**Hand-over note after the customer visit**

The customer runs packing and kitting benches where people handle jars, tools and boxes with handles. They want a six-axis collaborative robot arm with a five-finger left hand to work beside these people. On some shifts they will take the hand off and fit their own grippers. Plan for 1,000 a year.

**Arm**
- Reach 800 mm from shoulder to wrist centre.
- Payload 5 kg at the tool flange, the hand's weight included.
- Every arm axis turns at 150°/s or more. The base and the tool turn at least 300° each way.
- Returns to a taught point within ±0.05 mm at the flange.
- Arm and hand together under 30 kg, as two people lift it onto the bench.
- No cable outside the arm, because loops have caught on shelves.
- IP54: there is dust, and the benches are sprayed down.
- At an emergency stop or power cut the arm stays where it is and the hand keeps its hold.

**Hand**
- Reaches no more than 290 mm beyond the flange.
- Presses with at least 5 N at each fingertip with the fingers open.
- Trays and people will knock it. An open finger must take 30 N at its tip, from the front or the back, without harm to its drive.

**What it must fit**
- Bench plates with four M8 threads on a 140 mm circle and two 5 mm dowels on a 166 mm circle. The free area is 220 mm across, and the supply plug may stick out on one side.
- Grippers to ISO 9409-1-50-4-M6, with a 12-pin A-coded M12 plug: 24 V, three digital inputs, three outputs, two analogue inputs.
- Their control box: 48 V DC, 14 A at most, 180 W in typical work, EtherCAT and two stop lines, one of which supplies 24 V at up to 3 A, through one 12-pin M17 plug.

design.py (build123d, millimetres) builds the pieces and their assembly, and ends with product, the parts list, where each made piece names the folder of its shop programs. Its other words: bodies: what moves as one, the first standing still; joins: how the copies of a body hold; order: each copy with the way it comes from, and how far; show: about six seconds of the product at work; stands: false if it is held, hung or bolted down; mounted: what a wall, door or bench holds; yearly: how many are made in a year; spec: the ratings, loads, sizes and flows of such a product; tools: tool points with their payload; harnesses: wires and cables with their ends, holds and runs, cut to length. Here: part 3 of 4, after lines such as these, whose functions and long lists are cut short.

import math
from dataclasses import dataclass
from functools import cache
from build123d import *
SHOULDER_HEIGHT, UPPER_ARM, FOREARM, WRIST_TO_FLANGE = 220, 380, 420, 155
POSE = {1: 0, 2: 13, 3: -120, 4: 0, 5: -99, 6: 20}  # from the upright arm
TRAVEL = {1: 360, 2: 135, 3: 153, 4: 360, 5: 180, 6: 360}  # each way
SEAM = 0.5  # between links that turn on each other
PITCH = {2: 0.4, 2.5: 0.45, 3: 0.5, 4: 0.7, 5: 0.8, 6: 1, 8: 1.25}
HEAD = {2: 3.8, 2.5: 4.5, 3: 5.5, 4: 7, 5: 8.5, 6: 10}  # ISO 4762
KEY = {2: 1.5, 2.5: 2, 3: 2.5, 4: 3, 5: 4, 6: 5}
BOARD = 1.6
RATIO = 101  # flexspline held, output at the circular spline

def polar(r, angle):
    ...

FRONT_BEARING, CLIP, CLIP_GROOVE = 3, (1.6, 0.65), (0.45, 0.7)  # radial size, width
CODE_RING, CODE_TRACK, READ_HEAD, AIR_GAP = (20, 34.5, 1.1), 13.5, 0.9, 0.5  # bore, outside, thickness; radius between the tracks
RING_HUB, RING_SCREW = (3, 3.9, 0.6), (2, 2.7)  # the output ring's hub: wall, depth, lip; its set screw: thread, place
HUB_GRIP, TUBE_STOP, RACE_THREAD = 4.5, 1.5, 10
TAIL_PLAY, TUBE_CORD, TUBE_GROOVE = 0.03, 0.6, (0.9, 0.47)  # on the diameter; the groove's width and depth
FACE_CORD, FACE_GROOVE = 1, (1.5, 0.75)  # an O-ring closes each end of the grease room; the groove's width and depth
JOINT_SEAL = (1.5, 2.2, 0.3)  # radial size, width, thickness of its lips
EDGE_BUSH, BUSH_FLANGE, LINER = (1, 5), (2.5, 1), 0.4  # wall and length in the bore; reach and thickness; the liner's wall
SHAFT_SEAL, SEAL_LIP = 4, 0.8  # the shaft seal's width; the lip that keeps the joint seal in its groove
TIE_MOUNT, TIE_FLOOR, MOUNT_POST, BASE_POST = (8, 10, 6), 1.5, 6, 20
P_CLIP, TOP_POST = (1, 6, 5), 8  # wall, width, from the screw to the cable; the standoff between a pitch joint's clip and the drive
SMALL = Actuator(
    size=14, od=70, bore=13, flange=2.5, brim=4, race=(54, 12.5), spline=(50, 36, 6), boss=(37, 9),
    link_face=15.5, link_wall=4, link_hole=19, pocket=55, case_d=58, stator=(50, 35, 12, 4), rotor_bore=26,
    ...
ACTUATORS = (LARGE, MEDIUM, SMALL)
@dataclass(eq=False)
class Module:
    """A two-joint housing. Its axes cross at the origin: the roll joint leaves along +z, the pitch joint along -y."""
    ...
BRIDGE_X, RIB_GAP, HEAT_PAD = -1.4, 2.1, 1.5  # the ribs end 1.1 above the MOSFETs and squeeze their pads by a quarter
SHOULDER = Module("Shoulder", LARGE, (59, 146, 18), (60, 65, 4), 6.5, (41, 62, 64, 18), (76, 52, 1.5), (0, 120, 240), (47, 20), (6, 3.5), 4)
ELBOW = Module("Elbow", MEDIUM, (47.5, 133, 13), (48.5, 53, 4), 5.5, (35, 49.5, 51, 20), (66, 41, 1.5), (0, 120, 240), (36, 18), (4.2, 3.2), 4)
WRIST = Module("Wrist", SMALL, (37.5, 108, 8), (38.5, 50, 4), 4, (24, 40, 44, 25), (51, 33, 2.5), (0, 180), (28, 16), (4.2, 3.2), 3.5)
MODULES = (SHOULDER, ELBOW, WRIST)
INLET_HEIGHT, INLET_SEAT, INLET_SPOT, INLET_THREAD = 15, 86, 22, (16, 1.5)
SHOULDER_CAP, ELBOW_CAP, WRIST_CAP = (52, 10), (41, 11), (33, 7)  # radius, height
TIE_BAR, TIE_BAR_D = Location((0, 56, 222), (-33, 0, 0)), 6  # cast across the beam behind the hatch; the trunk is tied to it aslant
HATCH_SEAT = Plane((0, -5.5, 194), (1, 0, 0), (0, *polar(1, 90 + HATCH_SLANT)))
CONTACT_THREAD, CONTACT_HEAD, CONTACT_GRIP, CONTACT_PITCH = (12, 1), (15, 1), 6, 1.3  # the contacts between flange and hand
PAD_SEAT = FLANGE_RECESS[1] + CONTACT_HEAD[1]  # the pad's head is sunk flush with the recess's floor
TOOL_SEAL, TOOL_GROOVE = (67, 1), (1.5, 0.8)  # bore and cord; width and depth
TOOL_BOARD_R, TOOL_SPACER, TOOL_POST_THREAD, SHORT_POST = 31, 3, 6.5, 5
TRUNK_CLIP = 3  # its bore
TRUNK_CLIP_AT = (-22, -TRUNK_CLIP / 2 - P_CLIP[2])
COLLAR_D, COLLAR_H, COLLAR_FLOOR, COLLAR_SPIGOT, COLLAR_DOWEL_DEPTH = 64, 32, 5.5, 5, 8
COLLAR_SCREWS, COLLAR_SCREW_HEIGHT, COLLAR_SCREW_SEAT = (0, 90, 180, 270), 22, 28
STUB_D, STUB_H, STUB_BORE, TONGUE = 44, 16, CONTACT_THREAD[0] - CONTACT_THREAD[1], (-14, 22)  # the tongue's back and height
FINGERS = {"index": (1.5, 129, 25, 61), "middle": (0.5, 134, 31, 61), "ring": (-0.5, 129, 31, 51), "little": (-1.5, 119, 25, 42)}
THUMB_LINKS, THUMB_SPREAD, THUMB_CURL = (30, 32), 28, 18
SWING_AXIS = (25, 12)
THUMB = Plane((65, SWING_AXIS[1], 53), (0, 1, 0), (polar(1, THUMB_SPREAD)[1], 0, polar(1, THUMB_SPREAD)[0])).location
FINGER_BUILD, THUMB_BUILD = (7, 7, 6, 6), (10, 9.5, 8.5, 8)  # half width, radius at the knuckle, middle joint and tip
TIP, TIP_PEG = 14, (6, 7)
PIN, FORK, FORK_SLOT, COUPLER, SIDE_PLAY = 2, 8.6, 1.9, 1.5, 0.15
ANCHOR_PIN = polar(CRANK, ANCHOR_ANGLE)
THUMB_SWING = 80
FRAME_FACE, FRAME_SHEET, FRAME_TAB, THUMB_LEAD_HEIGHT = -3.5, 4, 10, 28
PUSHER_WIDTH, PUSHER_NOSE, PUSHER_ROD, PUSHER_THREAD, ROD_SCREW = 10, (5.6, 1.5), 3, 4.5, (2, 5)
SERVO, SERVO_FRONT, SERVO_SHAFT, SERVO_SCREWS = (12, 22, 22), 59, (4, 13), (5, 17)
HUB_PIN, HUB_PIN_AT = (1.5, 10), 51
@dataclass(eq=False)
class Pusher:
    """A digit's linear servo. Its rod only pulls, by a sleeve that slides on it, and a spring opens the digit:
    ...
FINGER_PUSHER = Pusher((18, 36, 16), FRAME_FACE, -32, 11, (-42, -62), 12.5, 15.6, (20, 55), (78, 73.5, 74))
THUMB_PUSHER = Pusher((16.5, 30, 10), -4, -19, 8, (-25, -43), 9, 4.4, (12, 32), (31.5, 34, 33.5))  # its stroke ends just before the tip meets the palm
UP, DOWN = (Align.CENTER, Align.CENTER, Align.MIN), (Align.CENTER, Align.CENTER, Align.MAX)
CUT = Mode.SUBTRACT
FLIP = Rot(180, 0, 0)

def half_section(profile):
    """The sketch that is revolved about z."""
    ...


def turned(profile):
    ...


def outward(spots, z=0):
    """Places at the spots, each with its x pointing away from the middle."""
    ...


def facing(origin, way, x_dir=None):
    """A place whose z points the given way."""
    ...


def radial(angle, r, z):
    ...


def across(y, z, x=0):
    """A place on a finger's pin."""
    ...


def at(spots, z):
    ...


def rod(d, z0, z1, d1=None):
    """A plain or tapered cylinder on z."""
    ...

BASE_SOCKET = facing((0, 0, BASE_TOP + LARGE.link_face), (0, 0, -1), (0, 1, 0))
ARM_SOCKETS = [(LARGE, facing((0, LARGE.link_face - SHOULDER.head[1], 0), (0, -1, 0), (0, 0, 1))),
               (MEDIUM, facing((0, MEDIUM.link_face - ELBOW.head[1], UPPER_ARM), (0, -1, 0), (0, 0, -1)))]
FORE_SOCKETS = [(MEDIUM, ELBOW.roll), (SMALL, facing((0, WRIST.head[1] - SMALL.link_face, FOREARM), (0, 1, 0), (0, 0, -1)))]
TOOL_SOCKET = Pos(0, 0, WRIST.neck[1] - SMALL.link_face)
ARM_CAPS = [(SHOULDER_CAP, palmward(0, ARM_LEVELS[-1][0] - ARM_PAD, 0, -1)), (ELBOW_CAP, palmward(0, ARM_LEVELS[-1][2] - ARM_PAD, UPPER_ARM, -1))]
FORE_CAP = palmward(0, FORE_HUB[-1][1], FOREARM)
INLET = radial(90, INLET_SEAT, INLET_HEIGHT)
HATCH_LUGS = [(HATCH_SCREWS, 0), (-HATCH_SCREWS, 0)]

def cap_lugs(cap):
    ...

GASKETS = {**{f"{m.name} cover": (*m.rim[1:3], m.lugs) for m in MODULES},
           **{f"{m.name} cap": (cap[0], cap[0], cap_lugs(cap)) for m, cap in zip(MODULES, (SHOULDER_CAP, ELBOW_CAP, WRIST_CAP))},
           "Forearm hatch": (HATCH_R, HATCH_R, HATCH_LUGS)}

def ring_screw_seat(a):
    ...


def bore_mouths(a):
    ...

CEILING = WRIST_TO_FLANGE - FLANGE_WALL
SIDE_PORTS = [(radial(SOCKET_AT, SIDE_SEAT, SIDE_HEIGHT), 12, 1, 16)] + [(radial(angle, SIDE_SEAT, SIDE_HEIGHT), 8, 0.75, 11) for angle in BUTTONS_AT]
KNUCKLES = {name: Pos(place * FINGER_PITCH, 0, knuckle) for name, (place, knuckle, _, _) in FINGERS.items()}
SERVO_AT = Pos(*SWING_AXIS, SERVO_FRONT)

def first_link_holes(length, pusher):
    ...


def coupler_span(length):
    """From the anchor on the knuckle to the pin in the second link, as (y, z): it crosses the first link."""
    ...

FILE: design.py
# ---------------------------------------------------------------- standard parts


@cache
def make_screw(m, length, button=False):
    """ISO 4762, or ISO 7380 with a button head."""
    r, tall, key = (0.95 * m, 0.55 * m, KEY[m] - 0.5) if button else (HEAD[m] / 2, m, KEY[m])
    head = [(r, 0), (r, 0.25), (0.8 * r, 0.65 * tall), (0.45 * r, tall)] if button else [(r, 0), (r, 0.9 * tall), (r - 0.1 * m, tall)]
    with BuildPart() as screw:
        revolve(half_section([(0, -length), (0.38 * m, -length), (m / 2, 0.12 * m - length), (m / 2, 0), *head, (0, tall)]), Axis.Z)
        with BuildSketch(Plane.XY.offset(tall)):
            RegularPolygon(key / 2, 6, major_radius=False)
        extrude(amount=-0.55 * tall, mode=CUT)
    return screw.part


def make_set_screw(m, length):
    with BuildPart() as screw:
        revolve(half_section([(0, -length), (0.3 * m, -length), (m / 2, 0.2 * m - length), (m / 2, 0), (0, 0)]), Axis.Z)
        with BuildSketch():
            RegularPolygon(0.225 * m, 6, major_radius=False)
        extrude(amount=-0.4 * length, mode=CUT)
    return screw.part


@cache
def make_pin(d, length):
    c = d / 10
    return turned([(0, 0), (d / 2 - c, 0), (d / 2, c), (d / 2, length - c), (d / 2 - c, length), (0, length)])


def make_tie_mount():
    """A saddle: the bundle lies along x on top, and the tie passes under its two bridges."""
    with BuildPart() as mount:
        Box(*TIE_MOUNT, align=UP)
        fillet(mount.edges().filter_by(Axis.Z), 1.5)
        with Locations((0, 0, TIE_MOUNT[2])):
            CounterBoreHole(1.6, 3, TIE_MOUNT[2] - TIE_FLOOR)
        with Locations((0, 0, TIE_MOUNT[2] - 1)):
            Box(4, TIE_MOUNT[1], 2, align=DOWN, mode=CUT)
    return mount.part


@cache
def make_standoff(length, stud=6):
    with BuildPart() as standoff:
        with BuildSketch():
            RegularPolygon(2.75, 6, major_radius=False, rotation=30)
        extrude(amount=length)
        add(rod(3, -stud, 0))
        add(rod(3, max(length - 6.5, 0.4), length), mode=CUT)
    return standoff.part


# ---------------------------------------------------------------- where everything stands

SHOULDER_AT = Pos(0, 0, SHOULDER_HEIGHT) * Rot(0, 180, 0)
UPPER_ARM_AT = Pos(0, 0, SHOULDER_HEIGHT) * Rot(0, POSE[2], 0)
ELBOW_AT = UPPER_ARM_AT * Pos(0, 0, UPPER_ARM) * Rot(0, POSE[3], 0)
FOREARM_AT = ELBOW_AT * Rot(0, 0, POSE[4])
WRIST_AT = FOREARM_AT * Pos(0, 0, FOREARM) * Rot(0, POSE[5], 0) * Rot(0, 0, 180)
TOOL_AT = WRIST_AT * Rot(0, 0, 180 + POSE[6])
COLLAR_AT = TOOL_AT * Pos(0, 0, WRIST_TO_FLANGE)
HAND_AT = COLLAR_AT * Pos(0, 0, COLLAR_H)
CONTACT_PAD_AT, CONTACT_PLUG_AT = COLLAR_AT * Pos(0, 0, -PAD_SEAT), HAND_AT * Pos(0, 0, -STUB_H)
TRUNK_CLIP_SEAT = TOOL_AT * TOOL_SOCKET * Pos(*TRUNK_CLIP_AT, SMALL.link_back)
THUMB_AT = HAND_AT * THUMB
MODULE_AT = {SHOULDER: SHOULDER_AT, ELBOW: ELBOW_AT, WRIST: WRIST_AT}
TOOL_BOARD_AT = TOOL_AT * Pos(0, 0, CEILING - TOOL_SPACER - BOARD)


@dataclass(eq=False)
class ArmJoint:
    number: int
    module: Module
    pitch: bool
    link: str
    out: Location  # of the parts that turn with the link

    def __post_init__(self):
        m = self.module
        self.name, self.actuator, self.housing = f"J{self.number}", m.actuator, m.name.lower()
        self.place = MODULE_AT[m] * (m.pitch if self.pitch else m.roll)
        self.encoder = self.place * Pos(0, 0, m.actuator.encoder) * FLIP
        self.last_board = self.encoder * Pos(0, 0, (BOARD + m.board[1]) * self.pitch)

    def copies(self, piece, count=1):
        first = count * (1 - self.number % 2)
        return [f"{piece} {self.actuator.size}-{first + k + 1}" for k in range(count)]


JOINTS = [ArmJoint(1, SHOULDER, False, "base", BASE_SOCKET), ArmJoint(2, SHOULDER, True, "upper arm", UPPER_ARM_AT * ARM_SOCKETS[0][1]),
          ArmJoint(3, ELBOW, True, "upper arm", UPPER_ARM_AT * ARM_SOCKETS[1][1]), ArmJoint(4, ELBOW, False, "forearm", FOREARM_AT * FORE_SOCKETS[0][1]),
          ArmJoint(5, WRIST, True, "forearm", FOREARM_AT * FORE_SOCKETS[1][1]), ArmJoint(6, WRIST, False, "tool", TOOL_AT * TOOL_SOCKET)]
J1, J2, J3, J4, J5, J6 = JOINTS
ROLL, PITCH_JOINT = ({j.module: j for j in JOINTS if j.pitch == pitch} for pitch in (False, True))
TIED = (J1, J2, J3, J5)  # the trunk is tied to a mount on these outputs; J4 has the forearm's bar, J6 a clip
# In the base the mount stands on a post, so that more of the thickest trunk lies along the axis
TIE_SEATS = {j: j.out * Pos(*j.actuator.tie_at, j.actuator.link_back + 1 + BASE_POST * (j is J1)) for j in TIED}
FIRST_POST = {j: j.encoder * outward(j.actuator.posts.spots(), BOARD)[0] for j in JOINTS}  # it anchors the trunk on the housing's side
POST_MOUNTS = {j: FIRST_POST[j] * Pos(0, 0, MOUNT_POST) * Rot(0, 0, 115) for j in ROLL.values()}  # turned along the way from the drive
POST_CLIPS = {m: FIRST_POST[j] * Pos(0, 0, m.clip_post) * Rot(0, 0, 165) for m, j in PITCH_JOINT.items()}  # turned to point at the bore


@dataclass(eq=False)
class Digit:
    name: str
    place: Location
    first: float
    second: float
    build: tuple = FINGER_BUILD
    curl: float = 0
    pusher: Pusher = FINGER_PUSHER

    def __post_init__(self):
        self.rod_at = self.place * Pos(0, self.pusher.axis, 0)
        self.spring_at = self.rod_at * Pos(0, 0, self.pusher.front)
        self.second_at = self.place * Pos(0, 0, self.first) * Rot(-self.curl, 0, 0)
        self.tip_at = self.second_at * Pos(0, 0, self.second - TIP)
        self.coupler_at = self.place * facing((-COUPLER / 2, *ANCHOR_PIN), (1, 0, 0), (0, *coupler_span(self.first)))
        self.crank_pin = tuple(p + q for p, q in zip(ANCHOR_PIN, coupler_span(self.first)))

    def pivots(self, length):
        return [self.place * across(y, z, -length / 2) for y, z, _ in first_link_holes(self.first, self.pusher)]


INDEX, MIDDLE, RING, LITTLE = FOUR = [Digit(name, HAND_AT * KNUCKLES[name], *sizes[2:]) for name, sizes in FINGERS.items()]
POLLEX = Digit("thumb", THUMB_AT, *THUMB_LINKS, THUMB_BUILD, THUMB_CURL, THUMB_PUSHER)
DIGITS = [*FOUR, POLLEX]

# Each lid: name, body, seat, screws
LIDS = [(f"{m.name} cover", m.name.lower(), MODULE_AT[m] * m.seat.location, m.lugs) for m in MODULES] + [
    ("Shoulder cap", "upper arm", UPPER_ARM_AT * ARM_CAPS[0][1], cap_lugs(SHOULDER_CAP)),
    ("Elbow cap", "upper arm", UPPER_ARM_AT * ARM_CAPS[1][1], cap_lugs(ELBOW_CAP)),
    ("Wrist cap", "forearm", FOREARM_AT * FORE_CAP, cap_lugs(WRIST_CAP)),
    ("Forearm hatch", "forearm", FOREARM_AT * HATCH_SEAT.location, HATCH_LUGS)]
LID_AT = {name: seat for name, _, seat, _ in LIDS}


def placed(piece, places):
    return [Part(piece.wrapped.Moved(place.wrapped)) for place in places]


def housed(a, z=0, spots=((0, 0),), turn=Rot()):
    """Places on the housing's side of both joints of a size."""
    return [j.place * spot * turn for j in JOINTS if j.actuator is a for spot in at(spots, z)]


def turning(a, z=0, spots=((0, 0),)):
    """The same on the link's side."""
    return [j.out * spot for j in JOINTS if j.actuator is a for spot in at(spots, z)]


def screws(bolts, side, a, z, **turn):
    return placed(make_screw(bolts.m, bolts.length), side(a, z, bolts.spots(), **turn))


def bearing_seats(a):
    return [j.place * Pos(0, 0, z) for j in JOINTS if j.actuator is a for z in (FRONT_BEARING, a.rear_bearing)]


def bush_seats(a):
    rear, front = bore_mouths(a)
    return [place * seat for place in turning(a) for seat in (Pos(0, 0, rear) * FLIP, Pos(0, 0, front))]


def ring_seat(j):
    return j.place * Pos(0, 0, j.actuator.link_face - SEAM - (j.module.head if j.pitch else j.module.neck)[2])


# ---------------------------------------------------------------- parts list, bodies, joints and order of assembly

CASTING, BAR, PLASTIC = "aluminium A356", "aluminium 6061-T6", "PC-ABS"  # the arm's castings are treated to T6 before they are machined
WHITE, BLACK, SLATE = "white paint", "black plastic", "#46535b"


def point(place, *local):
    return [round(v, 4) for v in (place * Pos(*(local or (0, 0, 0)))).position]


def way(place, *local):
    return [round(v, 6) for v in (place * Pos(*(local or (0, 0, 1)))).position - place.position]


def several(piece, count, first=1):
    return [f"{piece}-{first + k}" for k in range(count)]


def made(names, material, finish):
    return {name: {"folder": name.lower().replace(" ", "_"), "material": material, "finish": finish} for name in names}


def unit(name, material, finish, grams, **more):
    return {"bought": name, "material": material, "finish": finish, "grams": grams, **more}


def thread(d, start, end, male=False, pitch=None):
    return {"male": male, "d": d, "pitch": pitch or PITCH[d], "from": list(start), "to": list(end)}


def standoff(length, stud=6):
    return unit(f"male-female hexagon standoff M3 x {length}, stud {stud} long, 5.5 across flats, brass", "brass", "brass", round(0.22 * length, 1),
                threads=[thread(3, (0, 0, 0), (0, 0, -stud), True), thread(3, (0, 0, length), (0, 0, max(length - 6.5, 0.4)))])


def actuator_pieces(a):
    grams = lambda *by_size: by_size[ACTUATORS.index(a)]
    _, bore, outside, _ = a.bearing
    reducer = f"strain wave reducer, hat type on a crossed roller bearing, size {a.size}, high torque, 100 to 1, {a.rating[0]} N m on average, peak {a.rating[1]} N m"
    reducer += ", with its bearing's lip seal and inner O-rings, greased"
    motor = f"frameless torque motor {a.stator[0]} x {a.stator[2]}, bore {a.rotor_bore}, 48 V, {a.motor[0]} N m, {a.motor[1]} rpm, {a.motor[2]} A rms, wound to order"
    brake = f"spring-applied brake {a.brake[2]} N m, 24 V, {BRAKE_AMPS} A at most, shut in 20 ms on a 33 V clamp, hollow, bore {a.journal}, {a.brake[0]} x {a.brake[1]}"
    # The tail bearing's lips and the O-ring under it also close the gap between rotor and tube, and keep the reducer's grease from brake and encoders
    bearing, tail = ("sealed thin section ball bearing {}-2RS, {} x {} x {}, greased for life".format(*sizes) for sizes in (a.bearing, a.tail))
    code = f"axial magnetic nonius ring, 32 and 31 pole pairs, pole width 1.5, {CODE_RING[1]} across"
    pieces = {
        "Flexspline": unit(reducer, "alloy steel", "bright steel", grams(110, 75, 40)),
        "Crossed roller outer ring": unit(reducer, "bearing steel", "grey steel", grams(410, 250, 140)),
        "Crossed roller inner ring": unit(reducer, "bearing steel", "grey steel", grams(440, 260, 120),
                                          threads=[thread(a.spline_bolts.m, (*p, a.race_front + 1), (*p, a.race_front + 1 - RACE_THREAD)) for p in a.spline_bolts.spots()]),
        "Circular spline": unit(reducer, "ductile iron", "grey steel", grams(195, 105, 40)),
        "Wave generator": unit(reducer, "bearing steel", "bright steel", grams(175, 80, 30)),
        "Stator": unit(motor, "laminated silicon steel", "steel", grams(330, 150, 75)),
        "Windings": unit(motor, "copper, potted", "copper", grams(190, 90, 36)),
        "Magnet rotor": unit(motor, "steel ring with neodymium magnets", "nickel", grams(160, 82, 39)),
        "Bearing outer ring": unit(bearing, "bearing steel", "bright steel", grams(14, 14, 4)),
        "Bearing inner ring": unit(bearing, "bearing steel", "bright steel", grams(8, 8, 2)),
        "Tail bearing outer ring": unit(tail, "bearing steel", "bright steel", grams(4, 4, 2.5)),
        "Tail bearing inner ring": unit(tail, "bearing steel", "bright steel", grams(2, 2, 1.5)),
        "Bore clip": unit(f"flat wire circlip for a bore of {outside}", "spring steel", "blackened steel", grams(0.9, 0.9, 0.6), flexible=True),
        "Shaft clip": unit(f"flat wire circlip for a shaft of {bore}", "spring steel", "blackened steel", grams(0.6, 0.6, 0.5), flexible=True),
        "Brake body": unit(brake, "steel, copper coil", "zinc steel", grams(290, 100, 55)),
        "Brake disc": unit(brake, "steel with friction linings", "black linings", grams(40, 22, 11)),
        "Wave spring": unit(f"wave spring washer for a bearing of {outside}, free height 2.5", "spring steel", "blackened steel", grams(0.4, 0.4, 0.3), flexible=True),
        "Shaft seal": unit(f"rotary shaft seal {bore} x {a.seal_d} x {SHAFT_SEAL}, nbr", "rubber NBR", "black rubber", 2),
        "Motor code ring": unit(code, "steel with ferrite tracks", "dark grey steel", 4),
        "Output code ring": unit(f"{code}, on a hub of bore {a.tube_end_d}", "steel with ferrite tracks", "dark grey steel", 11,
                                 threads=[thread(RING_SCREW[0], point(ring_screw_seat(a)), point(ring_screw_seat(a), 0, 0, -RING_HUB[0]))]),
        "Ring screw": {"bought": f"ISO4026 M{RING_SCREW[0]}x{RING_HUB[0]}"},
        "Joint seal": unit(f"spring-energised PTFE rotary lip seal {a.od} x {a.seal_groove[0]:g} x {JOINT_SEAL[1]}, light spring", "PTFE, carbon filled", BLACK,
                           grams(1.7, 1.4, 1.1), flexible=True),
        **{f"{use} seal": {"bought": f"ORING {ring}x{cord}", "material": "rubber NBR"}
           for use, ring, cord in (("Case", a.case_seal, FACE_CORD), ("Output", a.output_seal, FACE_CORD), ("Tube", a.tube_seal, TUBE_CORD))},
        "Edge bush": unit(f"push-in cable bush with a rounded lip, for a tube of bore {a.bore}", "nylon PA66", "white plastic", grams(0.5, 0.5, 0.3)),
        "Bore liner": unit(f"PTFE sleeving {a.bore} x {LINER}, cut to length", "PTFE", "white plastic", grams(4.8, 3.9, 2.6)),
        "Link dowel": {"bought": f"ISO2338 {a.dowel}x10"},
        "Encoder post": standoff(a.post),
        **{f"{use} screw": {"bought": f"ISO4762 M{b.m}x{b.length}"} for use, b in (
            ("Plate", a.plate_bolts), ("Flange", a.flange_bolts), ("Spline", a.spline_bolts), ("Link", a.link_bolts))}}
    return {**{f"{name} {a.size}": entry for name, entry in pieces.items()},
            **made([f"Motor case {a.size}", f"Rear plate {a.size}"], BAR, "aluminium"),
            **made([f"Rotor shaft {a.size}", f"Output flange {a.size}", f"Encoder hub {a.size}"], "alloy steel 42CrMo4", "steel"),
            **made([f"Output tube {a.size}"], "stainless steel 304", "stainless steel"),
            **made([f"Encoder board {a.size}"], "FR4", "green")}


def pusher_pieces(p, case, ram):
    name, (m, length) = f"micro linear servo actuator, self-locking lead screw, {p.size[2]} mm stroke, 100 N, 8 V 0.5 A", ROD_SCREW
    return {case: unit(name, "aluminium", "black anodised aluminium", 8 + p.size[2], threads=[thread(2, (0, p.seat, z), (0, p.seat + PUSHER_THREAD, z)) for z in p.screws]),
            ram: unit(name, "stainless steel", "stainless steel", p.size[2] / 10, threads=[thread(m, (0, 0, p.rod_end), (0, 0, p.rod_end - length - 1))])}

def parts_list():
    each = lambda kind: [f"{m.name} {kind}" for m in MODULES]
    servo = "micro servo, metal gears with a self-locking worm, cross-drilled shaft, 0.5 N m, 8 V 0.5 A"
    servo_back = FRAME_FACE - SWING_AXIS[1]
    return {
        **made(["Base", "Upper arm", "Forearm", *each("housing")], CASTING, WHITE),
        **made(each("cover"), "aluminium A380", "black paint"),
        **made([*each("cap"), "Forearm hatch"], PLASTIC, BLACK),
        **made([f"{lid} gasket" for lid in GASKETS], "foam", "black rubber"),
        **made([*each("roll ring"), *each("pitch ring")], BAR, "polished aluminium"),
        **made([*each("drive board"), "Tool board", "Hand board", "Button board"], "FR4", "green"),
        **made(["Tool housing", "Tool flange", "Wrist stub"], BAR, "anodised aluminium"),
        **made(["Hand collar"], BAR, WHITE),
        **made(["Base floor"], "aluminium 5052-H32", "aluminium"),
        **made(["Palm frame", "Thumb bracket"], "aluminium 7075-T6", "black anodised aluminium"),
        **made(["Back shell", "Palm shell"], PLASTIC, f"{SLATE} plastic"),
        **made(["Knuckle", "Short first link", "Long first link", "Long second link", "Ring second link", "Little second link"], CASTING, "polished aluminium"),
        **made(["Thumb base", "Thumb first link", "Thumb second link"], CASTING, f"{SLATE} paint"),
        **made(["Short coupler", "Long coupler", "Thumb coupler"], "stainless spring steel 301", "stainless steel"),
        **made(["Pull sleeve", "Thumb pull sleeve"], "brass C360", "brass"),
        **made(["Return spring", "Thumb return spring"], "stainless steel 304", "stainless steel"),
        **made(["Finger tip"], "silicone", "#b4b0a8 rubber"),
        **made(["Thumb tip", "Thumb pad", "Hand button"], "silicone", f"{SLATE} rubber"),
        **made(["Light ring"], "PC", "#2fa657 plastic"),
        **{name: entry for a in ACTUATORS for name, entry in actuator_pieces(a).items()},
        **{f"{m.name} {use} post": standoff(length) for m in MODULES for use, length in (("drive", m.board[1]), ("clip", m.clip_post))},
        **{f"{m.name} heat pad": unit(f"thermal gap pad, 6 W/mK, self-adhesive, {6 * m.fets[0]:.0f} x {m.fets[1]} x {HEAT_PAD}", "silicone", "grey rubber", 0.5) for m in MODULES},
        **dict.fromkeys(["Tie mount", "Post mount"], unit("saddle mount for cable ties, 10 x 8, for an M3 screw", "nylon PA66", "white plastic", 0.4)),
        **{name: unit(f"P-clip for a {bore} mm cable and an M3 screw", "nylon PA66", "white plastic", 0.3)
           for name, bore in [("Trunk clip", TRUNK_CLIP), *((f"{m.name} trunk clip", m.clip) for m in MODULES)]},
        "Tool post": unit(f"round spacer 3.2 x 6 x {TOOL_SPACER}", "brass", "brass", 0.5), "Hand post": standoff(SHORT_POST, 3), "Top post": standoff(TOP_POST),
        "Mount post": standoff(MOUNT_POST), "Base post": standoff(BASE_POST),
        **{name: {"bought": size} for size, names in {
            "ISO7380 M3x6": ["Floor screw", "Encoder screw", "Drive screw", "Tie screw", "Post mount screw", "Clip screw", "Palm screw"], "ISO7380 M3x5": ["Hand board screw"],
            "ISO7380 M3x8": ["Cover screw"], "ISO7380 M3x10": ["Tool board screw", "Knuckle screw", "Bracket screw"],
            "ISO4762 M3x20": ["Tool screw"], "ISO4762 M6x12": ["Collar bolt"], "ISO4762 M3x10": ["Frame screw"],
            "ISO4762 M2x8": ["Servo screw", "Pusher screw"], "ISO4762 M2x6": ["Button board screw"], "ISO4762 M{}x{}".format(*ROD_SCREW): ["Rod screw"],
            "ISO2338 6x12": ["Collar dowel"], "ISO2338 4x12": ["Swing pin"], "ISO2338 2x8": ["Knuckle dowel"]}.items() for name in names},
        **{f"{use} pin": unit(f"hardened dowel pin {PIN} x {length}, ISO 8734", "bearing steel", "bright steel", round(0.025 * length, 2))
           for use, length in (("Finger", 14), ("Thumb", 18), ("Coupler", 8))},
        "Hub pin": unit("spring pin {} x {}, ISO 8752".format(*HUB_PIN), "spring steel", "blackened steel", 0.1),
        "Collar screw": {"bought": "ISO4762 M3x12", "finish": "blackened steel"},
        "Back screw": {"bought": "ISO7380 M3x6", "finish": "blackened steel"},
        "Boss screw": unit("thread-forming screw for plastics 2 x 10", "steel", "zinc steel", 0.3, threads=[thread(2, (0, 0, 0), (0, 0, -10), True, -0.9)]),
        "Base socket": unit("circular connector M17, 12 pins, panel, screw-in M16 x 1.5 with sealing ring, 125 V, 7 A", "brass, nickel plated", "nickel", 25,
                            threads=[thread(INLET_THREAD[0], (0, 0, 0), (0, 0, -7), True, INLET_THREAD[1])]),
        "Tool socket": unit("circular connector M12 A, 12 pins, panel, screw-in M12 x 1 with sealing ring and leads, 30 V, 1.5 A", "brass, nickel plated", "nickel", 14,
                            threads=[thread(SIDE_PORTS[0][1], (0, 0, 0), (0, 0, -7), True, SIDE_PORTS[0][2])]),
        "Tool seal": {"bought": f"ORING {TOOL_SEAL[0]}x{TOOL_SEAL[1]}", "material": "rubber NBR"},
        "Contact pad": unit("target connector for spring pins, 5 rings, IP67, screw-in M12 x 1 with sealing ring and leads, 30 V, 2 A", "PBT, gold on brass", BLACK, 2,
                            threads=[thread(CONTACT_THREAD[0], (0, 0, 0), (0, 0, -CONTACT_GRIP), True, CONTACT_THREAD[1])]),
        "Contact plug": unit("spring pin connector, 5 pins, one of them late, screw-in M12 x 1 with leads, 30 V, 2 A", "PBT, gold on brass", BLACK, 5,
                             threads=[thread(CONTACT_THREAD[0], (0, 0, 0), (0, 0, CONTACT_GRIP), True, CONTACT_THREAD[1])]),
        "Socket cap": unit("dust cap for an M12 socket", "TPE", BLACK, 1),
        "Teach button": unit("panel push button 8 mm, momentary, flush, with leads, 0.5 A", "stainless steel", "stainless steel", 3,
                             threads=[thread(SIDE_PORTS[1][1], (0, 0, 0), (0, 0, -7), True, SIDE_PORTS[1][2])]),
        **pusher_pieces(FINGER_PUSHER, "Pusher case", "Pusher rod"), **pusher_pieces(THUMB_PUSHER, "Thumb pusher case", "Thumb pusher rod"),
        "Swing servo case": unit(servo, "aluminium", "black anodised aluminium", 18,
                                 threads=[thread(2, (0, servo_back, z), (0, servo_back + 4.5, z)) for z in SERVO_SCREWS]),
        "Swing servo shaft": unit(servo, "steel", "steel", 2)}


def digit_copies(d):
    """First link, coupler, second link, tip, the three pivots, the two coupler pins and the pusher's screws."""
    n = DIGITS.index(d) + 1
    kind, number, second = {"index": ("Short", 1, "Long second link-1"), "middle": ("Long", 1, "Long second link-2"), "ring": ("Long", 2, "Ring second link-1"),
                            "little": ("Short", 2, "Little second link-1"), "thumb": ("Thumb", 1, "Thumb second link-1")}[d.name]
    tip, pivots = ("Thumb tip-1", several("Thumb pin", 3)) if d is POLLEX else (f"Finger tip-{n}", several("Finger pin", 3, 3 * n - 2))
    return (f"{kind} first link-{number}", f"{kind} coupler-{number}", second, tip, pivots, several("Coupler pin", 2, 2 * n - 1), several("Pusher screw", 2, 2 * n - 1))


def pusher_copies(d):
    """Case, rod, spring, sleeve, and the screw in the rod's end."""
    n = DIGITS.index(d) + 1
    return [*(f"Thumb {piece.lower()}-1" if d is POLLEX else f"{piece}-{n}" for piece in ("Pusher case", "Pusher rod", "Return spring", "Pull sleeve")), f"Rod screw-{n}"]


def lid_screws(name):
    counts = {lid: len(lugs) for lid, _, _, lugs in LIDS}
    return several("Cover screw", counts[name], 1 + sum(list(counts.values())[:list(counts).index(name)]))


def board_fixings(j):
    """The screws of a joint's last board."""
    n = MODULES.index(j.module)
    return several("Drive screw", 3, 3 * n + 1) if j.pitch else [f"Post mount screw-{n + 1}", *several("Encoder screw", 2, 2 * n + 1)]


def rear_anchor(j):
    return f"{j.module.name} trunk clip-1" if j.pitch else f"Post mount-{MODULES.index(j.module) + 1}"


def bodies():
    found = {
        "base": ["Base-1", "Base floor-1", "Base socket-1", "Base post-1", *several("Floor screw", 4)], "upper arm": ["Upper arm-1"], "forearm": ["Forearm-1"],
        "tool": [copy for piece, count in {
            "Tool housing": 1, "Tool flange": 1, "Tool screw": 6, "Tool board": 1, "Tool post": 3, "Tool board screw": 3, "Tool socket": 1, "Socket cap": 1,
            "Tool seal": 1, "Teach button": 2, "Hand collar": 1, "Collar dowel": 1, "Collar bolt": 4, "Collar screw": 4, "Wrist stub": 1, "Palm frame": 1, "Frame screw": 4,
            "Back shell": 1, "Palm shell": 1, "Back screw": 2, "Boss screw": 2, "Palm screw": 3, "Hand post": 6, "Hand board": 1, "Hand board screw": 3,
            "Swing servo case": 1, "Servo screw": 2, "Knuckle": 4, "Knuckle screw": 4, "Knuckle dowel": 8, "Thumb bracket": 1, "Bracket screw": 2, "Swing pin": 1,
            "Trunk clip": 1, "Clip screw": 1, "Contact pad": 1, "Contact plug": 1, "Light ring": 1, "Hand button": 1, "Button board": 1,
            "Button board screw": 2}.items() for copy in several(piece, count)],
        "thumb base": ["Thumb base-1", "Thumb pad-1", "Hub pin-1", "Swing servo shaft-1"]}
    for m in MODULES:
        found[m.name.lower()] = [f"{m.name} {piece}-1" for piece in ("housing", "roll ring", "pitch ring", "drive board", "clip post", "trunk clip")]
        found[m.name.lower()] += [*several(f"{m.name} drive post", 2), *(f"{use} post-{MODULES.index(m) + 1}" for use in ("Top", "Mount"))]
        found[m.name.lower()] += [*board_fixings(PITCH_JOINT[m]), *board_fixings(ROLL[m]), rear_anchor(ROLL[m]), *several(f"{m.name} heat pad", 2)]
    for name, body, _, _ in LIDS:
        found[body] += [f"{name}-1", f"{name} gasket-1", *lid_screws(name)]
    for j in JOINTS:
        a, listed = j.actuator, lambda counts: [copy for piece, count in counts.items() for copy in j.copies(piece, count)]
        found[j.housing] += listed({"Motor case": 1, "Rear plate": 1, "Stator": 1, "Windings": 1, "Wave spring": 1, "Shaft seal": 1, "Brake body": 1, "Flexspline": 1,
                                    "Crossed roller outer ring": 1, "Bearing outer ring": 2, "Bore clip": 1, "Case seal": 1, "Encoder board": 1, "Encoder post": 3,
                                    "Plate screw": a.plate_bolts.count, "Flange screw": a.flange_bolts.count})
        found[j.link] += listed({"Crossed roller inner ring": 1, "Circular spline": 1, "Output flange": 1, "Output tube": 1, "Output code ring": 1, "Joint seal": 1,
                                 "Output seal": 1, "Tube seal": 1, "Edge bush": 2, "Bore liner": 1,
                                 "Tail bearing inner ring": 1, "Ring screw": 1, "Link dowel": 1, "Spline screw": a.spline_bolts.count, "Link screw": a.link_bolts.count})
        found[j.link] += [f"Tie {piece}-{TIED.index(j) + 1}" for piece in ("mount", "screw")] if j in TIED else []
        found[f"{j.name} rotor"] = listed({"Rotor shaft": 1, "Magnet rotor": 1, "Bearing inner ring": 2, "Shaft clip": 1, "Brake disc": 1, "Encoder hub": 1,
                                           "Tail bearing outer ring": 1, "Motor code ring": 1, "Wave generator": 1})
    for d in DIGITS:
        first, coupler, second, tip, pivots, (anchor, crank), fixing = digit_copies(d)
        case, ram, spring, sleeve, screw = pusher_copies(d)
        found["thumb base" if d is POLLEX else "tool"] += [anchor, case, *fixing]
        found |= {f"{d.name} rod": [ram, screw], f"{d.name} sleeve": [sleeve, spring], f"{d.name} first link": [first, *pivots],
                  f"{d.name} second link": [second, tip, crank], f"{d.name} coupler": [coupler]}
    return found


def joins():
    found = [["Collar dowel-1", "Hand collar-1", "press"], ["Socket cap-1", "Tool socket-1", "press"], ["Swing pin-1", "Thumb bracket-1", "press"],
             ["Hub pin-1", "Thumb base-1", "press"], ["Hub pin-1", "Swing servo shaft-1", "press"], ["Light ring-1", "Back shell-1", "glue"],
             ["Thumb pad-1", "Thumb base-1", "glue"]]  # pad and tips take silicone adhesive
    found += [[f"{m.name} {kind} ring-1", f"{m.name} housing-1", "glue"] for m in MODULES for kind in ("roll", "pitch")]
    found += [[f"{lid} gasket-1", f"{lid}-1", "glue"] for lid in GASKETS]  # self-adhesive
    found += [[pad, f"{m.name} cover-1", "glue"] for m in MODULES for pad in several(f"{m.name} heat pad", 2)]
    found += [[dowel, f"Knuckle-{k // 2 + 1}", "press"] for k, dowel in enumerate(several("Knuckle dowel", 8))]
    for j in JOINTS:
        for piece, count, holder, how in (
                ("Stator", 1, "Motor case", "glue"), ("Shaft seal", 1, "Motor case", "press"), ("Magnet rotor", 1, "Rotor shaft", "glue"),
                ("Bearing inner ring", 2, "Rotor shaft", "press"), ("Encoder hub", 1, "Rotor shaft", "press"), ("Brake disc", 1, "Rotor shaft", "press"),
                ("Wave generator", 1, "Rotor shaft", "press"), ("Motor code ring", 1, "Encoder hub", "glue"), ("Output tube", 1, "Output flange", "press"),
                ("Link dowel", 1, "Output flange", "press"), ("Tail bearing outer ring", 1, "Encoder hub", "press"), ("Edge bush", 2, "Output tube", "press")):
            found += [[copy, *j.copies(holder), how] for copy in j.copies(piece, count)]
    for n, d in enumerate(DIGITS, 1):
        first, _, second, tip, pivots, (anchor, crank), *_ = digit_copies(d)
        found += [[pin, first, "press"] for pin in pivots]
        found += [[anchor, "Thumb base-1" if d is POLLEX else f"Knuckle-{n}", "press"], [crank, second, "press"], [tip, second, "glue"]]
    return found


def hinge(name, on, moves, place, axis, **more):
    return {"name": name, "type": "hinge", "on": on, "moves": moves, "at": point(place), "axis": axis, **more}


def mechanism():
    """Joints, couples, loops, drives, springs, stops and followers."""
    joints, couples, loops, drives, springs, stops, followers = ([] for _ in range(7))
    for j in JOINTS:
        a, carried = j.actuator, j.number % 2  # J1, J3 and J5 carry their own housing
        sense = -1 if j.number <= 3 else 1
        on, moves = (j.link, j.housing) if carried else (j.housing, j.link)
        joints += [hinge(j.name, on, moves, j.place * Pos(0, 0, a.race_front - a.race[1] / 2), way(j.place, 0, 0, sense),
                         range=[-TRAVEL[j.number] - POSE[j.number], TRAVEL[j.number] - POSE[j.number]]),
                   hinge(f"{j.name} rotor", j.housing, f"{j.name} rotor", j.place, way(j.place, 0, 0, -sense if carried else sense))]
        couples.append({"follows": f"{j.name} rotor", "drive": j.name, "ratio": RATIO, "between": j.copies("Wave generator") + j.copies("Circular spline"), "unit": True})
        drives.append({"joint": j.name, "by": j.copies("Stator") + j.copies("Magnet rotor"), "rated": a.rating[0], "peak": a.rating[1], "speed": a.rating[2], "brake": True})
    joints.append(hinge("thumb swing", "tool", "thumb base", HAND_AT * SERVO_AT, way(HAND_AT), range=[0, THUMB_SWING]))
    drives.append({"joint": "thumb swing", "by": ["Swing servo case-1", "Swing servo shaft-1"], "rated": 0.5, "peak": 0.8, "speed": 120})
    for d in DIGITS:
        base, axis, pull, p = "thumb base" if d is POLLEX else "tool", way(d.place, -1, 0, 0), way(d.place, *BEHIND), d.pusher
        case, ram, spring, sleeve, screw = pusher_copies(d)
        driven, pulled, first, second, coupler = (f"{d.name} {part}" for part in ("rod", "sleeve", "first link", "second link", "coupler"))
        slide = {"type": "slide", "axis": pull, **({"after": {"thumb swing": THUMB_SWING}} if d is POLLEX else {})}
        joints += [{"name": d.name, "on": base, "moves": driven, "at": point(d.spring_at), "range": [0, p.stroke], **slide},
                   {"name": f"{d.name} give", "on": driven, "moves": pulled, "at": point(d.rod_at, 0, 0, p.sleeve_rear), "range": [0, p.give], **slide},
                   hinge(f"{d.name} knuckle", base, first, d.place, axis, range=[0, p.swings[0]]),
                   hinge(f"{d.name} middle joint", first, second, d.second_at, axis, range=[0, p.swings[1]]),
                   hinge(f"{d.name} anchor", base, coupler, d.place * Pos(0, *ANCHOR_PIN), axis, range=[0, p.swings[2]])]
        loops += [{"between": [pulled, first], "type": "slot", "at": point(d.place, 0, *p.pin), "axis": axis, "along": way(d.place, 0, 1, 0)},
                  {"between": [coupler, second], "at": point(d.place, 0, *d.crank_pin), "axis": axis}]
        drives.append({"joint": d.name, "by": [case, ram], "rated": 100, "peak": 140, "speed": 16})
        springs.append({"copy": spring, "from": [base, point(d.spring_at)], "to": [pulled, point(d.rod_at, 0, 0, p.shoulder)]})
        followers.append({"joint": f"{d.name} give", "between": [sleeve, screw], "toward": -1})
        stops.append({"joint": f"{d.name} give", "at": 0, "between": [sleeve, screw]})
    return {"joints": joints, "couples": couples, "loops": loops, "drives": drives, "springs": springs, "stops": stops, "followers": followers}


def put(copies, place=None, travel=40, side=(0, 0, 1)):
    step = {"put": [copies] if isinstance(copies, str) else copies}
    return step if place is None else {**step, "from": way(place, *side), "travel": travel}


BEHIND, SIDEWAYS, PALM_SIDE, BACK_SIDE = (0, 0, -1), (1, 0, 0), (0, 1, 0), (0, -1, 0)


def actuator_order(j):
    a, c = j.actuator, j.copies
    front, rear = (lambda copies, travel=110, side=side: put(copies, j.place, travel, side) for side in ((0, 0, 1), BEHIND))
    front_bearing, rear_bearing = map(list, zip(c("Bearing inner ring", 2), c("Bearing outer ring", 2)))
    rear_bush, front_bush = c("Edge bush", 2)
    reducer = [copy for part in ("Flexspline", "Crossed roller outer ring", "Crossed roller inner ring", "Circular spline", "Wave generator") for copy in c(part)]
    fixings = ([several(f"{j.module.name} drive post", 2), f"{j.module.name} clip post-1"] if j.pitch
               else [f"Mount post-{MODULES.index(j.module) + 1}", rear_anchor(j), board_fixings(j)])
    return [{"group": f"{j.name} rotor", "steps": [put(c("Rotor shaft")), rear(c("Magnet rotor")), rear(rear_bearing)]},
            {"group": f"{j.name} hub", "steps": [put(c("Encoder hub")), rear(c("Tail bearing inner ring") + c("Tail bearing outer ring"), 20), rear(c("Motor code ring"), 20)]},
            {"group": f"{j.name} output", "steps": [put(c("Output flange")), rear(c("Output tube"), 30), front(c("Link dowel"), 20),
                                                    rear(c("Output seal"), 130), rear(c("Tube seal"), 30)]},
            {"group": f"{j.name} actuator", "steps": [
                put(c("Motor case")), rear(front_bearing), rear(c("Bore clip")), rear(c("Stator") + c("Windings")), rear(f"@{j.name} rotor"),
                front(c("Shaft clip"), 40), front(c("Shaft seal"), 40), rear(c("Wave spring"), 40), rear(c("Rear plate"), 40), rear(c("Plate screw", a.plate_bolts.count), 40),
                rear(c("Brake body") + c("Brake disc"), 40), rear(c("Encoder post", 3), 40), rear(f"@{j.name} hub", 30), front(c("Case seal"), 50), front(reducer, 50),
                front(f"@{j.name} output", 130), front(c("Spline screw", a.spline_bolts.count), 40), rear(c("Encoder board"), 20), rear(c("Output code ring"), 20),
                put(c("Ring screw"), j.out * ring_screw_seat(a)), rear(rear_bush, 20), front(c("Bore liner"), 130), front(front_bush, 20),
                *(rear(copies, 20) for copies in fixings)]}]


def module_order(m):
    steps, pitch = [put(f"{m.name} housing-1")], PITCH_JOINT[m]
    for j, kind in ((pitch, "pitch"), (ROLL[m], "roll")):
        steps += [put(f"@{j.name} actuator", j.place, 130), put(j.copies("Flange screw", m.actuator.flange_bolts.count), j.place, 70), put(f"{m.name} {kind} ring-1", j.place, 60)]
    return [*actuator_order(pitch), *actuator_order(ROLL[m]), {"group": m.name, "steps": steps}]


def pusher_order(d):
    case, ram, *threaded_on = pusher_copies(d)
    return {"group": f"{d.name} pusher", "steps": [put([case, ram]), *(put(copy, d.place) for copy in threaded_on)]}


def digit_order(d):
    first, coupler, second, tip, pivots, (anchor, crank), fixing = digit_copies(d)
    base = "Thumb base-1" if d is POLLEX else f"Knuckle-{DIGITS.index(d) + 1}"
    fit = lambda copies, side=(0, 0, 1): put(copies, d.place, 30, side)
    links = [fit(coupler), fit(anchor, SIDEWAYS), fit(second), fit(crank, SIDEWAYS), fit(first, BACK_SIDE), fit(pivots[::2], SIDEWAYS), put(tip, d.second_at, 20)]
    if d is POLLEX:
        steps = [fit(f"@{d.name} pusher", SIDEWAYS), fit(fixing, BACK_SIDE), fit("Thumb pad-1", SIDEWAYS), *links]
    else:
        steps = [fit(several("Knuckle dowel", 2, 2 * DIGITS.index(d) + 1), BACK_SIDE), *links, fit(f"@{d.name} pusher", PALM_SIDE)]
    return {"group": d.name, "steps": [put(base), *steps, fit(pivots[1], SIDEWAYS)]}


def hand_order():
    palm, back, below = (lambda copies, side=side: put(copies, HAND_AT, 50, side) for side in (PALM_SIDE, BACK_SIDE, BEHIND))
    return [*map(pusher_order, DIGITS), *map(digit_order, DIGITS),
            {"group": "bracket", "steps": [put("Thumb bracket-1"), put("Swing pin-1", HAND_AT)]},
            {"group": "back shell", "steps": [put("Back shell-1"), palm("Light ring-1"), palm("Hand button-1")]},
            {"group": "hand", "steps": [
                put("Wrist stub-1"), below("Contact plug-1"), palm("Palm frame-1"), palm(several("Frame screw", 4)), palm(several("Hand post", 6)),
                *(palm(f"@{d.name}") for d in FOUR), back(several("Knuckle screw", 4)), back(several("Pusher screw", 8)),
                palm(["Swing servo case-1", "Swing servo shaft-1"]), back(several("Servo screw", 2)), put("@thumb", HAND_AT, 70, BEHIND), palm("Hub pin-1"),
                {"put": ["@bracket"], "path": [way(HAND_AT, 0, 0, -7), way(HAND_AT, 0, 40, 0)]}, back(several("Bracket screw", 2)),
                palm("Hand board-1"), palm(several("Hand board screw", 3)), back("Button board-1"), back(several("Button board screw", 2)),
                back("@back shell"), back(several("Back screw", 2)), palm(several("Boss screw", 2)), palm("Palm shell-1"), palm(several("Palm screw", 3))]}]


def order():
    seal = lambda j: put(j.copies("Joint seal"), j.out, 20, BEHIND)
    bolt = lambda j: put(j.copies("Link screw", j.actuator.link_bolts.count), j.out, 70)
    mount = lambda j: [put(f"Tie {piece}-{TIED.index(j) + 1}", j.out, 60) for piece in ("mount", "screw")]
    ports = [TOOL_AT * port[0] for port in SIDE_PORTS]
    pads = {f"{m.name} cover": several(f"{m.name} heat pad", 2) for m in MODULES}
    return [
        *(step for m in MODULES for step in module_order(m)), *hand_order(),
        {"group": "foot", "steps": [put("Base-1"), seal(J1), put("Base post-1", J1.out, 60), *mount(J1), put("Base socket-1", INLET),
                                    put("@Shoulder", J1.out, 60, BEHIND), bolt(J1), put("Base floor-1", J1.out), put(several("Floor screw", 4), J1.out)]},
        {"group": "upper arm", "steps": [put("Upper arm-1"), seal(J2), seal(J3), *mount(J2), *mount(J3)]},
        {"group": "forearm", "steps": [put("Forearm-1"), seal(J4), seal(J5), *mount(J5)]},
        {"group": "tool housing", "steps": [put("Tool housing-1"), seal(J6), put("Tool seal-1", TOOL_AT)]},
        {"group": "tool flange", "steps": [
            put("Tool flange-1"), put("Contact pad-1", TOOL_AT), put(several("Tool post", 3), TOOL_AT, 30, BEHIND), put("Tool socket-1", ports[0]), put("Socket cap-1", ports[0]),
            put("Teach button-1", ports[1]), put("Teach button-2", ports[2]), put("Tool board-1", TOOL_AT, 30, BEHIND),
            put(several("Tool board screw", 3), TOOL_AT, 30, BEHIND)]},
        {"group": "collar", "steps": [put("Hand collar-1"), put("Collar dowel-1", TOOL_AT, 20, BEHIND)]},
        *({"group": name, "steps": [put(f"{name}-1"), put([f"{name} gasket-1", *pads.get(name, [])], seat, 20, BEHIND)]} for name, seat in LID_AT.items()),
        put("@foot"), put("@upper arm", J2.out, 60), bolt(J2), put("@Elbow", J3.out, 60, BEHIND), bolt(J3), put("@forearm", J4.out, 60), bolt(J4),
        put("@Wrist", J5.out, 60, BEHIND), bolt(J5), put("@tool housing", TOOL_AT), bolt(J6), put("Trunk clip-1", TOOL_AT), put("Clip screw-1", TOOL_AT),
        put("@tool flange", TOOL_AT), put(several("Tool screw", 6), TOOL_AT),
        *(put(copies, j.last_board, 60) for n, (m, j) in enumerate(PITCH_JOINT.items(), 1)
          for copies in (rear_anchor(j), f"Top post-{n}", f"{m.name} drive board-1", board_fixings(j))),
        *(step for name, _, seat, _ in LIDS for step in (put(f"@{name}", seat, 60), put(lid_screws(name), seat, 60))),
        put("@collar", TOOL_AT), put(several("Collar bolt", 4), TOOL_AT, 50), put("@hand", TOOL_AT, 50),
        *(put(f"Collar screw-{n}", COLLAR_AT * radial(angle, 0, 0)) for n, angle in enumerate(COLLAR_SCREWS, 1))]


def grip(share):
    return {"thumb swing": THUMB_SWING if share else 0, "thumb": 0.8 * share * THUMB_PUSHER.stroke, **{d.name: share * FINGER_PUSHER.stroke for d in FOUR}}


# ---------------------------------------------------------------- wiring

# The trunk from node to node: plug, pairs of supply wires, their size, amps without end
TRUNKS = [("Micro-Fit", 3, "AWG20", 14), ("Micro-Fit", 2, "AWG20", 9), ("JST PHD", 2, "AWG24", 4.5), ("JST GH", 1, "AWG26", 0.9)]
TRUNK_RADII = (2.8, 2.5, 2.2, 1.7)
FUSES = (10, 5, 1.25)  # amps, slow: on each drive, for the thinner trunk that leaves it
BRAKE_AMPS, BRAKE_FUSE = 0.4, 0.75
ETHERCAT = ["DOWN+", "DOWN-", "UP+", "UP-"]
STOP_LINES = ["+24V", "STO"]  # from the two channels of the control box's safety relay to every drive; the 24 V feeds the brakes, and STO goes on to the tool board
ENCODER_PINS = ["+5V", "GND", "SCK", "MOSI", "MISO", "CS_MOTOR", "CS_OUTPUT", "BRAKE", "+24V"]
TOOL_PINS = ["DI0", "DI1", "DI2", "DO0", "DO1", "DO2", "AI0", "AI1", "RS485_A", "RS485_B", "+24V_FUSED", "GND"]
HAND_PINS, BUTTON_PINS = ["+24V_HAND", "GND", "RS485_A", "RS485_B", "SEATED"], ["+3V3", "GND", "BUTTON", "LIGHT"]
HAND_INLET = ["+24V", *HAND_PINS[1:-1], "GND"]  # the hand grounds the fifth ring
ENCODER_SOCKET_AT, BRAKE_SOCKET_AT, TOOL_TRUNK_AT = -115, -39, 58
HAND_SOCKETS = {"little": (-10.5, -13.5), "ring": (-3, -13.5), "middle": (4.5, -13.5), "index": (12, -13.5), "thumb swing": (17, -6), "thumb": (8, 4)}


def trunk_pins(n, side=""):
    """In a plug of two rows, the wires of a pair lie opposite each other."""
    family, pairs, _, _ = TRUNKS[n]
    pins = ["+48V_FUSED" if side == "OUT_" else "+48V"] * pairs + ["GND"] * pairs + STOP_LINES[n == len(MODULES):] + [side + line for line in ETHERCAT]
    return pins[::2] + pins[1::2] if family == "Micro-Fit" else pins


def motor_pins(j):
    return [f"{j.name}_{phase}" for phase in "UVW" for _ in range(j.actuator.leads[3])]


def encoder_pins(j):
    """At the drive, whose two joints share the supply and the SPI."""
    return ENCODER_PINS[:5] + [f"{j.name}_{net}" for net in ENCODER_PINS[5:]]


def trunk_number(j):
    return j.number // 2


def drive_sockets(j):
    """Where a joint's motor, encoder and trunk plug into the drive: reference and place."""
    r, side = j.module.board[0], -1 if j.pitch else 1
    places = [(BRIDGE_X, side * round(0.9 * r - 3.4)), (-round(0.6 * r + 0.6, 1), side * round(0.42 * r + 2, 1)), (-side * max(round(0.72 * r - 8, 1), 12.5), 0)]
    return [(f"J{3 * j.pitch + k}", place) for k, place in enumerate(places, 1)]


PLUG_TOP = {"Micro-Fit": 19.5, "JST VH": 17, "JST PHD": 10.5, "JST GH": 9}  # above the board's underside
COLOURS = ["yellow", "green", "blue", "white", "grey", "orange", "violet", "brown", "pink", "turquoise"]
FINE, PAIR = "AWG28 silicone", {"kind": "2x0.08 twisted pair robot cable, FEP, 100 ohm", "d": 1.2}
# The trunks' wires are fine-stranded and slide on each other. A full turn twists them by 2300, 2800 and 3500 degrees a metre along the axes
# of J1, J4 and J6, where they bear 2550, 3440 and 3950
TORSION = "PTFE flex"
# Behind a roll joint the trunk makes a loop round the axis, which shares its twist; the short J6 has a fuller one. Share of the posts' radius, angle
LOOPS = [(1, 85), (0.75, 115), (0.3, 150)], [(1, 90), (1.1, 135), (1.1, 180), (1.1, 225), (1, 270), (0.8, 320), (0.4, 15)]
# Free lengths of each harness, from end to end
LENGTHS = {
    **{f"J{n} {lead}": [length] for lead, lengths in {"motor": (110, 122, 107, 110, 97, 93), "encoder": (100, 65, 55, 95, 48, 78), "brake": (45, 45, 40, 40, 35, 35)}.items()
       for n, length in enumerate(lengths, 1)},
    "Base trunk": [43, 268, 80], "Upper arm trunk": [78, 210, 325, 170, 62], "Forearm trunk": [76, 262, 190, 140, 55], "Tool trunk": [58, 260, 70],
    "Flange contacts": [24], "Tool socket": [28], "Button 1": [26], "Button 2": [26], "Hand contacts": [36], "Hand button": [56],
    "Little servo": [23], "Ring servo": [24], "Middle servo": [37], "Index servo": [82], "Thumb swing servo": [30], "Thumb servo": [55]}


def harness(name, after, ends, via, wires, holds=None, **cover):
    """Each wire: net, size, amps, from pin 1 on; those without a size are twisted pairs.
    Through the joints the wires lie loose, so that each twists by itself; along the links they are sleeved."""
    stops = [k for k, stop in enumerate(via) if isinstance(stop, str)]
    along_link = lambda *stops: {"cover": "braid"} if all(stop.endswith("front") for stop in stops) else cover
    runs = [{"via": [via[start], length, *via[start + 1:end + 1]], **along_link(via[start], via[end])} for start, end, length in zip(stops, stops[1:], LENGTHS[name])]
    singles, pairs = [], {}
    for pin, ((net, size, amps), colour) in enumerate(zip(wires, wire_colours(wires)), 1):
        if size:
            singles.append([net, f"a.{pin}", f"b.{pin}", f"{size} {colour}", amps])
        else:
            pairs.setdefault(net.split(">")[-1][:-1], []).append([net, str(pin), str(pin), colour, amps])
    return {"name": name, "after": after, "ends": dict(zip("ab", ends)), "holds": holds or {}, "runs": runs, "wires": singles,
            "cables": [{**PAIR, "from": "a", "to": "b", "cores": cores} for cores in pairs.values()]}


def wire_colours(wires):
    supply = next((net for net, _, _ in wires if net[0] == "+"), None)
    signals = dict(zip(dict.fromkeys(net for net, _, _ in wires if net not in (supply, "GND")), COLOURS))
    return [signals.get(net, "black" if net == "GND" else "red") for net, _, _ in wires]


def fine_wires(nets, amps):
    return [(net, FINE, amps if net[0] == "+" or net.endswith(("GND", "BRAKE")) else 0.02) for net in nets]


def linked(starts, ends):
    return [start if start == end else f"{start}>{end}" for start, end in zip(starts, ends)]


def plug(board, ref, keyed=None, **more):
    return {"board": board, "ref": ref, **({"keyed": keyed} if keyed else {}), **more}


def unit_end(copy, by, place, spot, out, row, **more):
    return {"on": copy, "by": by, "at": point(place, *spot), "out": way(place, *out), "row": way(place, *row), **more}


def solder_cups(copy, seat, count, r):
    return unit_end(copy, "solder", seat, (0, 0, -9), BEHIND, SIDEWAYS, pins={str(k + 1): point(seat, *polar(r, 360 * k / count), -9) for k in range(count)})


def joint_harnesses(j):
    """The motor's and the brake's leads and the encoder's cable. They pass outside the cover's ribs."""
    a, m, c = j.actuator, j.module, j.copies
    drive, r, board, encoder = PITCH_JOINT[m].last_board, m.board[0], f"{m.name} drive board-1", c("Encoder board")[0]
    (motor_ref, _), (encoder_ref, _), _ = drive_sockets(j)
    keyed, high, fitted = "by a numbered sleeve", PLUG_TOP[a.leads[1]] + 6, board_fixings(PITCH_JOINT[m])[0]
    leads = [point(j.place, a.lead_r + 2, 0, z) for z in (a.plate_rear - 8, a.encoder)]
    if j.pitch:
        leads += [point(drive, a.lead_r + 1, -3, 4), point(drive, *polar(0.9 * r, -30), high - 3), point(drive, *polar(0.85 * r, -62), high + 3)]
        cable = [point(j.encoder, *polar(r + 2.5, ENCODER_SOCKET_AT - 5), 10), point(drive, *polar(r + 2.5, -128), 5), point(drive, *polar(0.9 * r, -138), 13)]
    else:
        leads += [point(drive, -r - 3, 0.35 * r, 10), point(drive, *polar(0.85 * r, 150), high), point(drive, *polar(0.82 * r, 118), high + 3)]
        cable = [point(j.encoder, *polar(a.board_r, ENCODER_SOCKET_AT + 8), 10), point(drive, *polar(r + 8, 135), -10),
                 point(drive, *polar(r + 3, 136), 5), point(drive, *polar(0.9 * r, 140), 13)]
    brake = unit_end(c("Brake body")[0], "lead", j.place * Rot(0, 0, 25), (a.brake[0] / 2, 0, a.plate_rear - a.brake[1] + 4), SIDEWAYS, PALM_SIDE)
    windings = unit_end(c("Windings")[0], "lead", j.place, (a.lead_r, 0, a.stack_rear - a.stator[3]), BEHIND, PALM_SIDE)
    return [harness(f"{j.name} motor", c("Windings")[0], [windings, plug(board, motor_ref, keyed, after=fitted)], ["a", *leads, "b"],
                    [(net, f"{a.leads[0]} silicone", a.motor[2] / a.leads[3]) for net in motor_pins(j)]),
            harness(f"{j.name} encoder", encoder, [plug(encoder, "J1"), plug(board, encoder_ref, keyed, after=fitted)], ["a", *cable, "b"],
                    fine_wires(linked(ENCODER_PINS, encoder_pins(j)), BRAKE_AMPS)),
            harness(f"{j.name} brake", encoder, [brake, plug(encoder, "J2")],
                    ["a", point(j.encoder, a.lead_r + 1, -8.5, 0), point(j.encoder, *polar(a.lead_r, BRAKE_SOCKET_AT + 12), 12), "b"],
                    fine_wires(["+24V", "BRAKE"], BRAKE_AMPS))]


def clipped(copy, seat, bore, sense=1):
    """The clip is laid round the trunk and then screwed down."""
    return {"by": copy, "at": point(seat, 0, P_CLIP[2] + bore / 2, P_CLIP[0] + bore / 2), "along": way(seat, sense, 0, 0), "after": copy}


def through_joint(j):
    """The trunk from the drive, past its hold on a post behind the encoder, through the bore, to its hold on the link: its end, stops and holds."""
    a, m, n = j.actuator, j.module, trunk_number(j)
    drive, r, (ref, (x, _)) = PITCH_JOINT[m].last_board, m.board[0], drive_sockets(j)[2]
    high, lift = PLUG_TOP[TRUNKS[n][0]] + 6, TRUNK_RADII[n]
    rear, front = f"{j.name} rear", f"{j.name} front"
    if j.pitch:
        holds = {rear: clipped(rear_anchor(j), POST_CLIPS[m], m.clip)}
        stops = [point(drive, *polar(0.75 * r, 15), high + 2), point(drive, *polar(r + lift + 1, 35), 2), rear]
    else:
        tie = POST_MOUNTS[j] * Pos(0, 0, TIE_MOUNT[2] + 1.6 * lift)
        holds = {rear: {"tie": rear_anchor(j), "at": point(tie), "along": way(tie, *SIDEWAYS)}}
        stops = [point(drive, x - 7, -5, high), point(drive, 1 - r, -0.45 * r, 11), point(tie, -10, 0, 0), rear]
        stops += [point(j.encoder, *polar(share * a.posts.circle / 2, angle), 16) for share, angle in LOOPS[j is J6]]
    stops += [point(j.place, 0, 0, a.encoder), point(j.place, 0, 0, a.output)]
    if j in TIED:
        holds[front] = {"tie": f"Tie mount-{TIED.index(j) + 1}", "at": point(TIE_SEATS[j], 0, 0, TIE_MOUNT[2] + lift), "along": way(j.out, *SIDEWAYS)}
        stops += [point(j.out, 0, 0, a.output + BASE_POST)] * (j is J1) + [point(TIE_SEATS[j], 8 - a.tie_at[0], 0, 8)]
    elif j is J4:
        holds[front] = {"tie": "Forearm-1", "at": point(FOREARM_AT * TIE_BAR, 0, -TIE_BAR_D / 2 - lift, 0), "along": way(FOREARM_AT * TIE_BAR * Rot(0, 40, 0))}
        stops += [point(FOREARM_AT, -6, 4, 180)]
    else:
        holds[front] = clipped("Trunk clip-1", TRUNK_CLIP_SEAT, TRUNK_CLIP, -1)
    threaded = {"fitted_in_place": True} if j.pitch else {}  # the crimped contacts pass the tube and then snap into their housing
    return plug(f"{m.name} drive board-1", ref, after=board_fixings(PITCH_JOINT[m])[0], **threaded), [*stops, front], holds
